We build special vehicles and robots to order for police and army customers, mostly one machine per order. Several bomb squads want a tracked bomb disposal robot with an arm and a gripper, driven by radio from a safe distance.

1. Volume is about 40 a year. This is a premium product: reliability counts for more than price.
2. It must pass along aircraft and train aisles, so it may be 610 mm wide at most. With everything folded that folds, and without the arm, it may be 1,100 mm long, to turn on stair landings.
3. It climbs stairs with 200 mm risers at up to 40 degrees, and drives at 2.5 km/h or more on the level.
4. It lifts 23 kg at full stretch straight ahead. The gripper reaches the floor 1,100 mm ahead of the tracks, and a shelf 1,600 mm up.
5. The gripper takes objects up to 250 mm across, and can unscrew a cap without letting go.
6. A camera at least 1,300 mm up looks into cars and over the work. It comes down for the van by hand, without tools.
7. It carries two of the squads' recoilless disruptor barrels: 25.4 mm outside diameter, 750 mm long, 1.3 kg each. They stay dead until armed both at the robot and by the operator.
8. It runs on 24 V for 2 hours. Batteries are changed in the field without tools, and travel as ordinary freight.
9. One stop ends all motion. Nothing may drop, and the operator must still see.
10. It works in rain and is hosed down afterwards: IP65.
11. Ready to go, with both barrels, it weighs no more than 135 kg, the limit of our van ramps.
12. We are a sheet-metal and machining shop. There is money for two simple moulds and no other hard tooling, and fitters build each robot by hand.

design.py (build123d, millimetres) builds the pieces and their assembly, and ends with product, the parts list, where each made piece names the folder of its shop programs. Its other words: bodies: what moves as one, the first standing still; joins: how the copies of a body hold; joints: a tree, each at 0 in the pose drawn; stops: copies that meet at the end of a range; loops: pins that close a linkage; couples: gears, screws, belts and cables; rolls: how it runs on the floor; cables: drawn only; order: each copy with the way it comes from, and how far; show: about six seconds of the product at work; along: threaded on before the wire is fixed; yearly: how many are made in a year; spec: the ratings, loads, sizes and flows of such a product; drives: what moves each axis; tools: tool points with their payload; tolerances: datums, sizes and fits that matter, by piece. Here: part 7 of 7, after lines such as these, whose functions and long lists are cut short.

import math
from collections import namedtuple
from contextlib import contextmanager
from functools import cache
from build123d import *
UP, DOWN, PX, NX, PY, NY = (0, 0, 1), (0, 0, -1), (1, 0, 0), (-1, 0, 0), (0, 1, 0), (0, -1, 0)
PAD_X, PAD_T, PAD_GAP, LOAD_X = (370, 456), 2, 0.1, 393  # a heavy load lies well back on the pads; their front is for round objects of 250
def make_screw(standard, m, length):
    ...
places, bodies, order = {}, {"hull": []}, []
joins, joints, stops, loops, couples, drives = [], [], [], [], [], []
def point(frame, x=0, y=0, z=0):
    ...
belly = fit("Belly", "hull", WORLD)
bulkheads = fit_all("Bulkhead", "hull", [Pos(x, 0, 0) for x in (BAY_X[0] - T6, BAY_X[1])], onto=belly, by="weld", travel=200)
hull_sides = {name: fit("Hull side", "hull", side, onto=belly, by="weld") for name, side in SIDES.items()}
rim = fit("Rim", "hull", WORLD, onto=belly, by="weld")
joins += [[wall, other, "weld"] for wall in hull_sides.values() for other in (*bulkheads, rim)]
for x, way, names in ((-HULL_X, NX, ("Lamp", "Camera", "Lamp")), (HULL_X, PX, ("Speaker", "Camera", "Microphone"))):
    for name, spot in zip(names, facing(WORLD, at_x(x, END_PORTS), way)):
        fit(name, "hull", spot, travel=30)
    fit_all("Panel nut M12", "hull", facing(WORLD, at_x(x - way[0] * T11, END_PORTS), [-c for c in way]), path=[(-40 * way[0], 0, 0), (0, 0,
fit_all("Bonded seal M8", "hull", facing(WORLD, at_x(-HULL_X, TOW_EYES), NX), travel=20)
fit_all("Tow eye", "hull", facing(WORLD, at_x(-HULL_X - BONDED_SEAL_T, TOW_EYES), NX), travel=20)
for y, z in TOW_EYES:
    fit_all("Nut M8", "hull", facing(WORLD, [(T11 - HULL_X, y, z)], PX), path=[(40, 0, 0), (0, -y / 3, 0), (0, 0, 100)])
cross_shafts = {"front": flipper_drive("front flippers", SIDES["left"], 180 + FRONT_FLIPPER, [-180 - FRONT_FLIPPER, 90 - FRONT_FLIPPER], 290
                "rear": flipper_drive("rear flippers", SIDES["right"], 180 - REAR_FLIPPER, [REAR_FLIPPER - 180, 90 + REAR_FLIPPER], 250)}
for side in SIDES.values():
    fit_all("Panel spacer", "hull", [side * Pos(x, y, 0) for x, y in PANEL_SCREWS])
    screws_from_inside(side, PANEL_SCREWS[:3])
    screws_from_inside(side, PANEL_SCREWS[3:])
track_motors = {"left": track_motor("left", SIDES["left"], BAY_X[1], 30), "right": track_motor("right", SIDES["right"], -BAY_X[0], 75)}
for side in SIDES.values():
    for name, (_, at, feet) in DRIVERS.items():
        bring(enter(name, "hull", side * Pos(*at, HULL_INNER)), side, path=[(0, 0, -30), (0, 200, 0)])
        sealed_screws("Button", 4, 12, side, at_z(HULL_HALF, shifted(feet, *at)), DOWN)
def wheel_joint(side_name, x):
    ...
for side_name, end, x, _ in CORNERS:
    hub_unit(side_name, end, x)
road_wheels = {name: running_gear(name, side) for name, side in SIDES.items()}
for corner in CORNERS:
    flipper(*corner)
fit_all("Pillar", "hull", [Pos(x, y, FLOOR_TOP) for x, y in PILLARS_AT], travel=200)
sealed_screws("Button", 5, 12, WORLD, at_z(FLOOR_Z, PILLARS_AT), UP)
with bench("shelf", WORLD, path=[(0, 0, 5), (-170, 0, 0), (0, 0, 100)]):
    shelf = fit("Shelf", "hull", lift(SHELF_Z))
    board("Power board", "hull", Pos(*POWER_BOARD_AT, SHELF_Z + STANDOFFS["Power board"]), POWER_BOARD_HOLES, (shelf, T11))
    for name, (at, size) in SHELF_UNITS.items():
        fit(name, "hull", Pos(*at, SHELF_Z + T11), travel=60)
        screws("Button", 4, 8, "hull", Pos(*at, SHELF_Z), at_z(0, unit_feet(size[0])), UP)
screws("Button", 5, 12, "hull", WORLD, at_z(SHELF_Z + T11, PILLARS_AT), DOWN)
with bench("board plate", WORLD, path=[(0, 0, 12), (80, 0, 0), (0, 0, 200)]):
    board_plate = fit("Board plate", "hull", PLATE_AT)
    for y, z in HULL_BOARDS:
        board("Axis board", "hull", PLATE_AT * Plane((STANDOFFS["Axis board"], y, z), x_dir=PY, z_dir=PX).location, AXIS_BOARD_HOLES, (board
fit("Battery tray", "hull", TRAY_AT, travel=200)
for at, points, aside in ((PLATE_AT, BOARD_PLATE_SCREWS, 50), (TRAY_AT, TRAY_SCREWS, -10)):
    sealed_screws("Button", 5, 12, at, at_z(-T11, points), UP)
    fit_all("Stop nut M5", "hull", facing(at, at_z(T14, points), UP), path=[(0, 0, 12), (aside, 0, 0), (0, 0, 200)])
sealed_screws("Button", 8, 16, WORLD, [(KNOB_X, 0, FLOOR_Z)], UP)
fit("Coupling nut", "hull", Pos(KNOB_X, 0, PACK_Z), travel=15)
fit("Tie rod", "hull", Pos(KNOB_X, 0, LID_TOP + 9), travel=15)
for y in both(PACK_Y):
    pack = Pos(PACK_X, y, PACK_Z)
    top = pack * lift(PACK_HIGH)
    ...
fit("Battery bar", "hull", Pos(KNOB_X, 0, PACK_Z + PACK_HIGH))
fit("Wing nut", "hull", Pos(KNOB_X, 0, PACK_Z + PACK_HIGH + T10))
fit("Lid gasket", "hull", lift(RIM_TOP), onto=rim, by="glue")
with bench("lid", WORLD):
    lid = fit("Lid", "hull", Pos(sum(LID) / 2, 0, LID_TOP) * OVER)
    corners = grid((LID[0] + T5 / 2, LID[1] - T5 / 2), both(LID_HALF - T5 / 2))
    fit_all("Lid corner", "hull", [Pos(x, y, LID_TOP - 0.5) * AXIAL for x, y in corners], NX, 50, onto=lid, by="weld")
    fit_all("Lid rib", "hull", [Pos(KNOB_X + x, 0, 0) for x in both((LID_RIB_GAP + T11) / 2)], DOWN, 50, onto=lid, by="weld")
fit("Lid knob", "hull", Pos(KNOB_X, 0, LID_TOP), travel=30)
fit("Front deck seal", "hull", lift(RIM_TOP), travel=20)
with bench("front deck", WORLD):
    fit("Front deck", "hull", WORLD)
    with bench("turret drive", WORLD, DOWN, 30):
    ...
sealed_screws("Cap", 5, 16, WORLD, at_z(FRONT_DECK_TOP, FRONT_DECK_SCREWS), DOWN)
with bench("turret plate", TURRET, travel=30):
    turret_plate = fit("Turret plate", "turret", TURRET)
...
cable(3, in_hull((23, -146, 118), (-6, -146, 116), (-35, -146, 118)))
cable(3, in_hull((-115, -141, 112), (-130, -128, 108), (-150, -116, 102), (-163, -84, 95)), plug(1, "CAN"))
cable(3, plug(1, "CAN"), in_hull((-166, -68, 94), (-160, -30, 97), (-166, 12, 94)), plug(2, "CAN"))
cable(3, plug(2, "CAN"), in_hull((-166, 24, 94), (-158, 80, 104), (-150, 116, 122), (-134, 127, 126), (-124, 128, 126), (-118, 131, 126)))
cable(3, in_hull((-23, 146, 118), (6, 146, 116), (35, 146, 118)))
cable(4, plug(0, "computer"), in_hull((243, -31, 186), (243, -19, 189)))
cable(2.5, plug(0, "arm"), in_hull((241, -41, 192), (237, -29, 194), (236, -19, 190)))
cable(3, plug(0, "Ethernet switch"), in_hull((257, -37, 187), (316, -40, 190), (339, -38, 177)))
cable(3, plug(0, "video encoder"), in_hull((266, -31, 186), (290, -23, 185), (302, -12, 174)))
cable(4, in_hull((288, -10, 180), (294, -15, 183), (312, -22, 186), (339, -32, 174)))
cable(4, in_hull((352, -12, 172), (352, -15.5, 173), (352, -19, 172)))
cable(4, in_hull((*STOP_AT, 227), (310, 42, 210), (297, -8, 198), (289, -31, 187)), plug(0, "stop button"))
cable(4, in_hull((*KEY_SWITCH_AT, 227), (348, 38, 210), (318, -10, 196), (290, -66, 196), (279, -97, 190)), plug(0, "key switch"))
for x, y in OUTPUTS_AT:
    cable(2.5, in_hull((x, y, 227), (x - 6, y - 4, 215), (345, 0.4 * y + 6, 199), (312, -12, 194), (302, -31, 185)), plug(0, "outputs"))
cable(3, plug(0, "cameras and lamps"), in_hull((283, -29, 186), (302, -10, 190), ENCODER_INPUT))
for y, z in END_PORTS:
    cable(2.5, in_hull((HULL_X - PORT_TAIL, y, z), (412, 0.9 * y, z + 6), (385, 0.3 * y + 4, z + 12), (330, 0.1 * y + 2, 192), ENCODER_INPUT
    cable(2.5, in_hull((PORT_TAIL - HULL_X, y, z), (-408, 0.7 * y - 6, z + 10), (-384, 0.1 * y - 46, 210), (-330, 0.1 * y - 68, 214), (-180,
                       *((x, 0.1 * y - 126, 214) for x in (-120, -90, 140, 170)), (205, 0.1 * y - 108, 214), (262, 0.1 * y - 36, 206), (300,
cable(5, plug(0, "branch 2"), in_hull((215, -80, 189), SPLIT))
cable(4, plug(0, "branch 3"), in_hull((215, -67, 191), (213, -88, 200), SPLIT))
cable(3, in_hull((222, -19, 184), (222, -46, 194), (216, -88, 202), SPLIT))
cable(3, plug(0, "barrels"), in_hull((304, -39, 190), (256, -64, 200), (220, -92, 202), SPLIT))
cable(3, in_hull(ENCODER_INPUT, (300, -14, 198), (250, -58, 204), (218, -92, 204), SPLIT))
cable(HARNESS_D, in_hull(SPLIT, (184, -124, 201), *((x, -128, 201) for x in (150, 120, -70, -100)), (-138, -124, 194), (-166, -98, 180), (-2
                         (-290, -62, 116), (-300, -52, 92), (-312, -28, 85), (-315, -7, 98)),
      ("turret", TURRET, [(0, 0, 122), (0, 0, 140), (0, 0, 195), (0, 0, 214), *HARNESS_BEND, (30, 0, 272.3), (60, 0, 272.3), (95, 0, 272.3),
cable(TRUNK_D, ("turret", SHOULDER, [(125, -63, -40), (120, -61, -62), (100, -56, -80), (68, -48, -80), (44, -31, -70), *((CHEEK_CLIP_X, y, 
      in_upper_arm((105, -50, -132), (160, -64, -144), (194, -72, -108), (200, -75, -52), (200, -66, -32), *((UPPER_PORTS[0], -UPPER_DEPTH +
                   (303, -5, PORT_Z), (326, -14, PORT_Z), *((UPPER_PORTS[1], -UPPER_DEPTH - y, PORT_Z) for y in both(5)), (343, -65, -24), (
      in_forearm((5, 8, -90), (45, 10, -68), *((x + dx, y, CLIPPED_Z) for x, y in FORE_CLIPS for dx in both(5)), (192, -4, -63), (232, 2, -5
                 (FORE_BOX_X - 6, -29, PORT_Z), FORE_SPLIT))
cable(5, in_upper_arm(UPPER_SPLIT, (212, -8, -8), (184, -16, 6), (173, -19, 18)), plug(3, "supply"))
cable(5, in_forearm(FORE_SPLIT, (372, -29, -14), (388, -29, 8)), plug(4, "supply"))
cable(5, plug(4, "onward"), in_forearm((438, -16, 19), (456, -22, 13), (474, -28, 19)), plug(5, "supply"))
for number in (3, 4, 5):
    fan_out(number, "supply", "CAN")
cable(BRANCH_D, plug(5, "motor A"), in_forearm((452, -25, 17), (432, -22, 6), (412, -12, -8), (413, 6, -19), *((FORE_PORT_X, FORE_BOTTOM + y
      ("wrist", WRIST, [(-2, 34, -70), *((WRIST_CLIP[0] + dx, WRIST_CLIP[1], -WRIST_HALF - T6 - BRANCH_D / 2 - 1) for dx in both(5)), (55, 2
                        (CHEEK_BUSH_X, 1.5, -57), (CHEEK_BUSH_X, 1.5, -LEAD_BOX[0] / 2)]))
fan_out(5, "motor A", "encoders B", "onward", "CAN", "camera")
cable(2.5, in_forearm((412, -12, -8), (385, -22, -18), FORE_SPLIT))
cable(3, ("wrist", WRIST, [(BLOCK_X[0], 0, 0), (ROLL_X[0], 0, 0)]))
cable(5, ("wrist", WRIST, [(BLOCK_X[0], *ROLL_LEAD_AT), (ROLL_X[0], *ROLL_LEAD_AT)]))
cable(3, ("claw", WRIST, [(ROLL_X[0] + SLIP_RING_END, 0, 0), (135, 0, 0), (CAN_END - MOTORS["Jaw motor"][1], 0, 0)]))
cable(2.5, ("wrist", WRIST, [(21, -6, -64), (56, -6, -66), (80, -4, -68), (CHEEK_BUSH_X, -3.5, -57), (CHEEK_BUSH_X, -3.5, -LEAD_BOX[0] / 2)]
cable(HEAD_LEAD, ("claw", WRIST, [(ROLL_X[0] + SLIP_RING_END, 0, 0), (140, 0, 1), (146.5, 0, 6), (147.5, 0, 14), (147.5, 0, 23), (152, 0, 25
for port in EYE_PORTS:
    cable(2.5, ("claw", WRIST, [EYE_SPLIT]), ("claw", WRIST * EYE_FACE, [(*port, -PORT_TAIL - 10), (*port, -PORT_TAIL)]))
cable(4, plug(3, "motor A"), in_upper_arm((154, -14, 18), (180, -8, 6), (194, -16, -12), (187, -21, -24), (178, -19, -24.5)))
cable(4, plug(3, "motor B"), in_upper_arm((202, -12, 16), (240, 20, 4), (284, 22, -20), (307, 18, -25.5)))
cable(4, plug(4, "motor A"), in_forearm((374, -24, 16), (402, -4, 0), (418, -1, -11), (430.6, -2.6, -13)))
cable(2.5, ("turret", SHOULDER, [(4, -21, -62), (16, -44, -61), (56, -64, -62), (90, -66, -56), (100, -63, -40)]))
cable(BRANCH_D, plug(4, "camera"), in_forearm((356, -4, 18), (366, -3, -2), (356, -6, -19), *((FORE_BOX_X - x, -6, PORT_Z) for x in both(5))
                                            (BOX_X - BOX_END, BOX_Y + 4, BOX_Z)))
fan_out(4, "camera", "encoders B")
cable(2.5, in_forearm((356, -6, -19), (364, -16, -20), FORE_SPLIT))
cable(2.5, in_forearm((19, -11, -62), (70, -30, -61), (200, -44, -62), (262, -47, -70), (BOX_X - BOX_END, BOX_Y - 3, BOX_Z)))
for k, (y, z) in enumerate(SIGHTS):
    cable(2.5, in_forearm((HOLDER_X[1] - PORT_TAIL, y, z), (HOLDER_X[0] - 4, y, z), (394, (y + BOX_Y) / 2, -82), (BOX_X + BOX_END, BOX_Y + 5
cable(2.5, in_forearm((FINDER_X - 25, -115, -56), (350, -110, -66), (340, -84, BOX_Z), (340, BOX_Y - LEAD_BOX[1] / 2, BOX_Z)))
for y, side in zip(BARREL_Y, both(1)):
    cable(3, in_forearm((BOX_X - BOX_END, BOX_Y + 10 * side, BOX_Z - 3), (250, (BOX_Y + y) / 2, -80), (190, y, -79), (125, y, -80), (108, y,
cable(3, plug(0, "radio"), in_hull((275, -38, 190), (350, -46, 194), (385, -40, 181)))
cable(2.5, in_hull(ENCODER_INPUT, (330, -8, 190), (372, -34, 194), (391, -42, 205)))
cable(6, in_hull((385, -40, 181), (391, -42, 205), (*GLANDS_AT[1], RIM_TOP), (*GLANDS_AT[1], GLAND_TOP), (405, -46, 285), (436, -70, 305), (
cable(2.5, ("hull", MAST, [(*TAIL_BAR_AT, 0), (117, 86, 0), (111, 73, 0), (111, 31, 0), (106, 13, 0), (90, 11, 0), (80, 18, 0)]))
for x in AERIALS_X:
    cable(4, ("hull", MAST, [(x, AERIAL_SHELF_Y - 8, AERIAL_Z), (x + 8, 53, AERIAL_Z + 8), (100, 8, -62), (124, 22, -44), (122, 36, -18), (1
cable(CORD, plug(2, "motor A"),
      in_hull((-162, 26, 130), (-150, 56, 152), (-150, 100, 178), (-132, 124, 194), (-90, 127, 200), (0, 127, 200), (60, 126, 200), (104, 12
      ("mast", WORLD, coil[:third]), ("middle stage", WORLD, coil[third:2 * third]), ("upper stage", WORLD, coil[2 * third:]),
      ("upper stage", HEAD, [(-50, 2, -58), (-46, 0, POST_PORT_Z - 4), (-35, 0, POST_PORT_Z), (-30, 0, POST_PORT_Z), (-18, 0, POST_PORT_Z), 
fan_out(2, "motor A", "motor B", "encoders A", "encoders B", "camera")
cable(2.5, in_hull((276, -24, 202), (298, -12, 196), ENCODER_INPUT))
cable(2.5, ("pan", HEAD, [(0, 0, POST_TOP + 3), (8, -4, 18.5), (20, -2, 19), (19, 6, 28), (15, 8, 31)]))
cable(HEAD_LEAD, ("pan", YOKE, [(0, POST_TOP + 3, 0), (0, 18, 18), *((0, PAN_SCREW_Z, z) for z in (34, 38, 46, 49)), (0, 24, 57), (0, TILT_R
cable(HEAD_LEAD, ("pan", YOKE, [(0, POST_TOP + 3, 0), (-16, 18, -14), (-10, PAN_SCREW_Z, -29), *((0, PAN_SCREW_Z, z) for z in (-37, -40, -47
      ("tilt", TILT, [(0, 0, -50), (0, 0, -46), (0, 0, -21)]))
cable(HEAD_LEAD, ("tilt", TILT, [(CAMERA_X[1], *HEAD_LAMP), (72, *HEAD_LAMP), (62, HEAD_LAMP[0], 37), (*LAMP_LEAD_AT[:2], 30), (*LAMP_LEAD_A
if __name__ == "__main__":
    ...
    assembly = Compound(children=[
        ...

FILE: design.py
        *[at * make_screw("ISO10642", 4, 16) for at in places["Countersunk screw M4x16"]],  # Countersunk screw M4x16
        *[at * make_screw("ISO10642", 4, 25) for at in places["Countersunk screw M4x25"]],  # Countersunk screw M4x25
        *[at * make_screw("ISO10642", 5, 12) for at in places["Countersunk screw M5x12"]],  # Countersunk screw M5x12
        *[at * make_screw("ISO10642", 5, 16) for at in places["Countersunk screw M5x16"]],  # Countersunk screw M5x16
        *[at * make_screw("ISO10642", 5, 20) for at in places["Countersunk screw M5x20"]],  # Countersunk screw M5x20
        *[at * make_screw("ISO10642", 5, 22) for at in places["Countersunk screw M5x22"]],  # Countersunk screw M5x22
        *[at * make_screw("ISO10642", 5, 30) for at in places["Countersunk screw M5x30"]],  # Countersunk screw M5x30
        *[at * make_screw("ISO10642", 5, 50) for at in places["Countersunk screw M5x50"]],  # Countersunk screw M5x50
        *[at * make_screw("ISO10642", 6, 20) for at in places["Countersunk screw M6x20"]],  # Countersunk screw M6x20
        *[at * make_screw("ISO10642", 6, 35) for at in places["Countersunk screw M6x35"]],  # Countersunk screw M6x35
        *[at * make_screw("ISO10642", 8, 20) for at in places["Countersunk screw M8x20"]],  # Countersunk screw M8x20
        *[at * make_screw("ISO10642", 8, 25) for at in places["Countersunk screw M8x25"]],  # Countersunk screw M8x25
        *[at * make_screw("ISO4017", 6, 30) for at in places["Hex screw M6x30"]],  # Hex screw M6x30
        *[at * make_screw("ISO4017", 6, 75) for at in places["Hex screw M6x75"]],  # Hex screw M6x75
        *[at * make_screw("ISO4017", 8, 120) for at in places["Hex screw M8x120"]],  # Hex screw M8x120
        *[at * make_screw("ISO4026", 3, 4) for at in places["Set screw M3x4"]],  # Set screw M3x4
        *[at * make_screw("ISO4026", 3, 6) for at in places["Set screw M3x6"]],  # Set screw M3x6
        *[at * make_screw("ISO4026", 4, 4) for at in places["Set screw M4x4"]],  # Set screw M4x4
        *[at * make_screw("ISO4026", 4, 5) for at in places["Set screw M4x5"]],  # Set screw M4x5
        *[at * make_screw("ISO4026", 4, 8) for at in places["Set screw M4x8"]],  # Set screw M4x8
        *[at * make_screw("ISO4026", 5, 4) for at in places["Set screw M5x4"]],  # Set screw M5x4
        *[at * make_screw("ISO4026", 5, 6) for at in places["Set screw M5x6"]],  # Set screw M5x6
        *[at * make_screw("ISO4026", 5, 30) for at in places["Set screw M5x30"]],  # Set screw M5x30
        *[at * make_screw("ISO4026", 6, 5) for at in places["Set screw M6x5"]],  # Set screw M6x5
    ])

product = {
    "name": "Tracked bomb disposal robot",
    "yearly": 40,

    "pieces": pieces,
    "bodies": bodies,
    # Screws without a stop nut take thread locker, which also seals those that pass through the hull's skin without a bonded seal. Flange sealant
    # lies between the halves of each link, and under the slew ring, the spindle's flange, the joint encoders and the lids of claw and camera head. Neither is listed
    "joins": joins,
    "joints": joints,
    "stops": stops,
    "loops": loops,
    "couples": couples,
    "drives": drives,
    # The load chart. Reach counts from the turret's axis, and the robot tips at 1.3 times these loads or more:
    #   over the nose, front flippers on the ground: 23 kg to full stretch;
    #   over the nose, front flippers raised or stowed: 23 kg to 0.8 m, 11 kg at full stretch;
    #   sideways: 23 kg to 0.7 m, 7 kg at full stretch. The flippers lift the robot without a load.
    # The controller weighs the load by the currents of shoulder and elbow, and reads the flippers' ring encoder. It stops the arm at the chart's edge,
    # and doesn't let the front flippers leave the ground until the load is drawn in.
    "tools": [{"on": "Claw body-1", "at": point(WRIST, LOAD_X), "payload_kg": 23}],
    "rolls": {"along": list(NX), "wheels": [[wheel_joint(name, x), main[x]] for name, (main, _) in road_wheels.items() for x in main]},
    # 24 V battery: two packs with a 50 A fuse each (6 mm2 inside, 10 mm2 from the plug) -> main switch -> power board and two-pole contactor (16 mm2). All minus cores meet on the fuse block's bar.
    # 24 V drives, 100 A peak: the contactor's coil current runs through the stop button and the watchdog's switch; when it drops, all brakes close.
    #   One pole feeds the fuse block, and through 50 A and two cores of 6 mm2 each track driver; three cores of 6 mm2 and a signal cable go on to its motor, brake and encoder.
    #   The other feeds the power board's branches: 1, 20 A, front flipper driver and axis boards 1 and 2; 2, 25 A, board 3; 3, 15 A, boards 4 and 5 and the jaws' actuator;
    #   4, 20 A, rear flipper driver. One cable leads from each flipper driver to its motor, brake and encoder, and one to its ring encoder.
    # 24 V AUX, 2 A, from ahead of the contactor, in the CAN cable: the axis boards' logic, and the cameras, lamps and lasers of arm and head. So the operator still sees after a stop.
    # 5 V, 1 A on each axis board, from AUX: its encoders, the lasers and the rangefinder. Each board switches the minus of its lamp and of its lasers, and starts with both off.
    # 12 V, two rails of 2 A on the power board, behind a 5 A fuse: computer, Ethernet switch, video encoder; radio, the hull's cameras and its switched lamps.
    # Tool outputs, 2 A, for three deck sockets and two barrels: from behind the contactor through a fuse, the key switch and an isolated 12 V converter, then an optical relay each.
    #   Arming relays follow, which at rest cut both leads and short them. The computer's relay output pulls them in, on the operator's arming switch; the power board fires.
    #   The board watches for a shorted optical relay and for a stuck arming line, and the computer then doesn't arm.
    # CAN, one line with a terminator in each end plug: rear flipper driver, right track driver, axis boards 2 and 1, front flipper driver, left track driver, power board,
    #   computer, axis boards 3, 4 and 5, the jaws' actuator.
    # Axis boards, each with two bridges (15 A peak), two brake outputs and two encoder inputs:
    #   1 turret; 2 pan and tilt (coiled cord, slip ring); 3 shoulder and elbow; 4 wrist; 5 claw roll, and through the slip ring the claw's actuator, camera and lamp.
    # The turret's ring encoder reaches board 1, joint encoders boards 3 to 5; cameras, speaker and microphone reach the video encoder.
    # The arm's harness holds 2 x 2.5 mm2, 2 x 1.5 mm2, the CAN pair with AUX, two video coaxes and the barrels' two pairs.
    "cables": cables,
    "order": order,
    # Dowels that carry torque need round holes: these are reamed through both pieces while they are screwed together, and the two stay a marked pair.
    "tolerances": {"together": [["Flipper arm", "Flipper hub"], ["Near cheek", "Turret plate"]]},
    "spec": {"grams": 107000 + 2 * pieces["Barrel"]["grams"],  # the robot with its batteries, and the two tools drawn on it
             "size": [None, 610, None], "volts": 24, "ip": 65, "run_hours": 2},
    "show": [{"move": {"front flippers": -40, "rear flippers": -35, "roll": 250, "pan": 35}, "seconds": 1.5},
             {"move": {"turret": 25, "shoulder": 33, "elbow": -5, "wrist": 35, "lower jaw": 60, "tilt": 15, "pan": 10}, "seconds": 1.5},
             {"move": {"lower jaw": 8}, "seconds": 0.7},
             {"move": {"turret": -30, "shoulder": -10, "elbow": -20, "wrist": 0, "claw roll": 50, "tilt": -15, "pan": -25}, "seconds": 1.5},
             {"move": {"front flippers": 0, "rear flippers": 0, "roll": 0, "turret": 0, "shoulder": 0, "elbow": 0, "claw roll": 0, "lower jaw": 0, "tilt": 0, "pan": 0}, "seconds": 1.5}]}
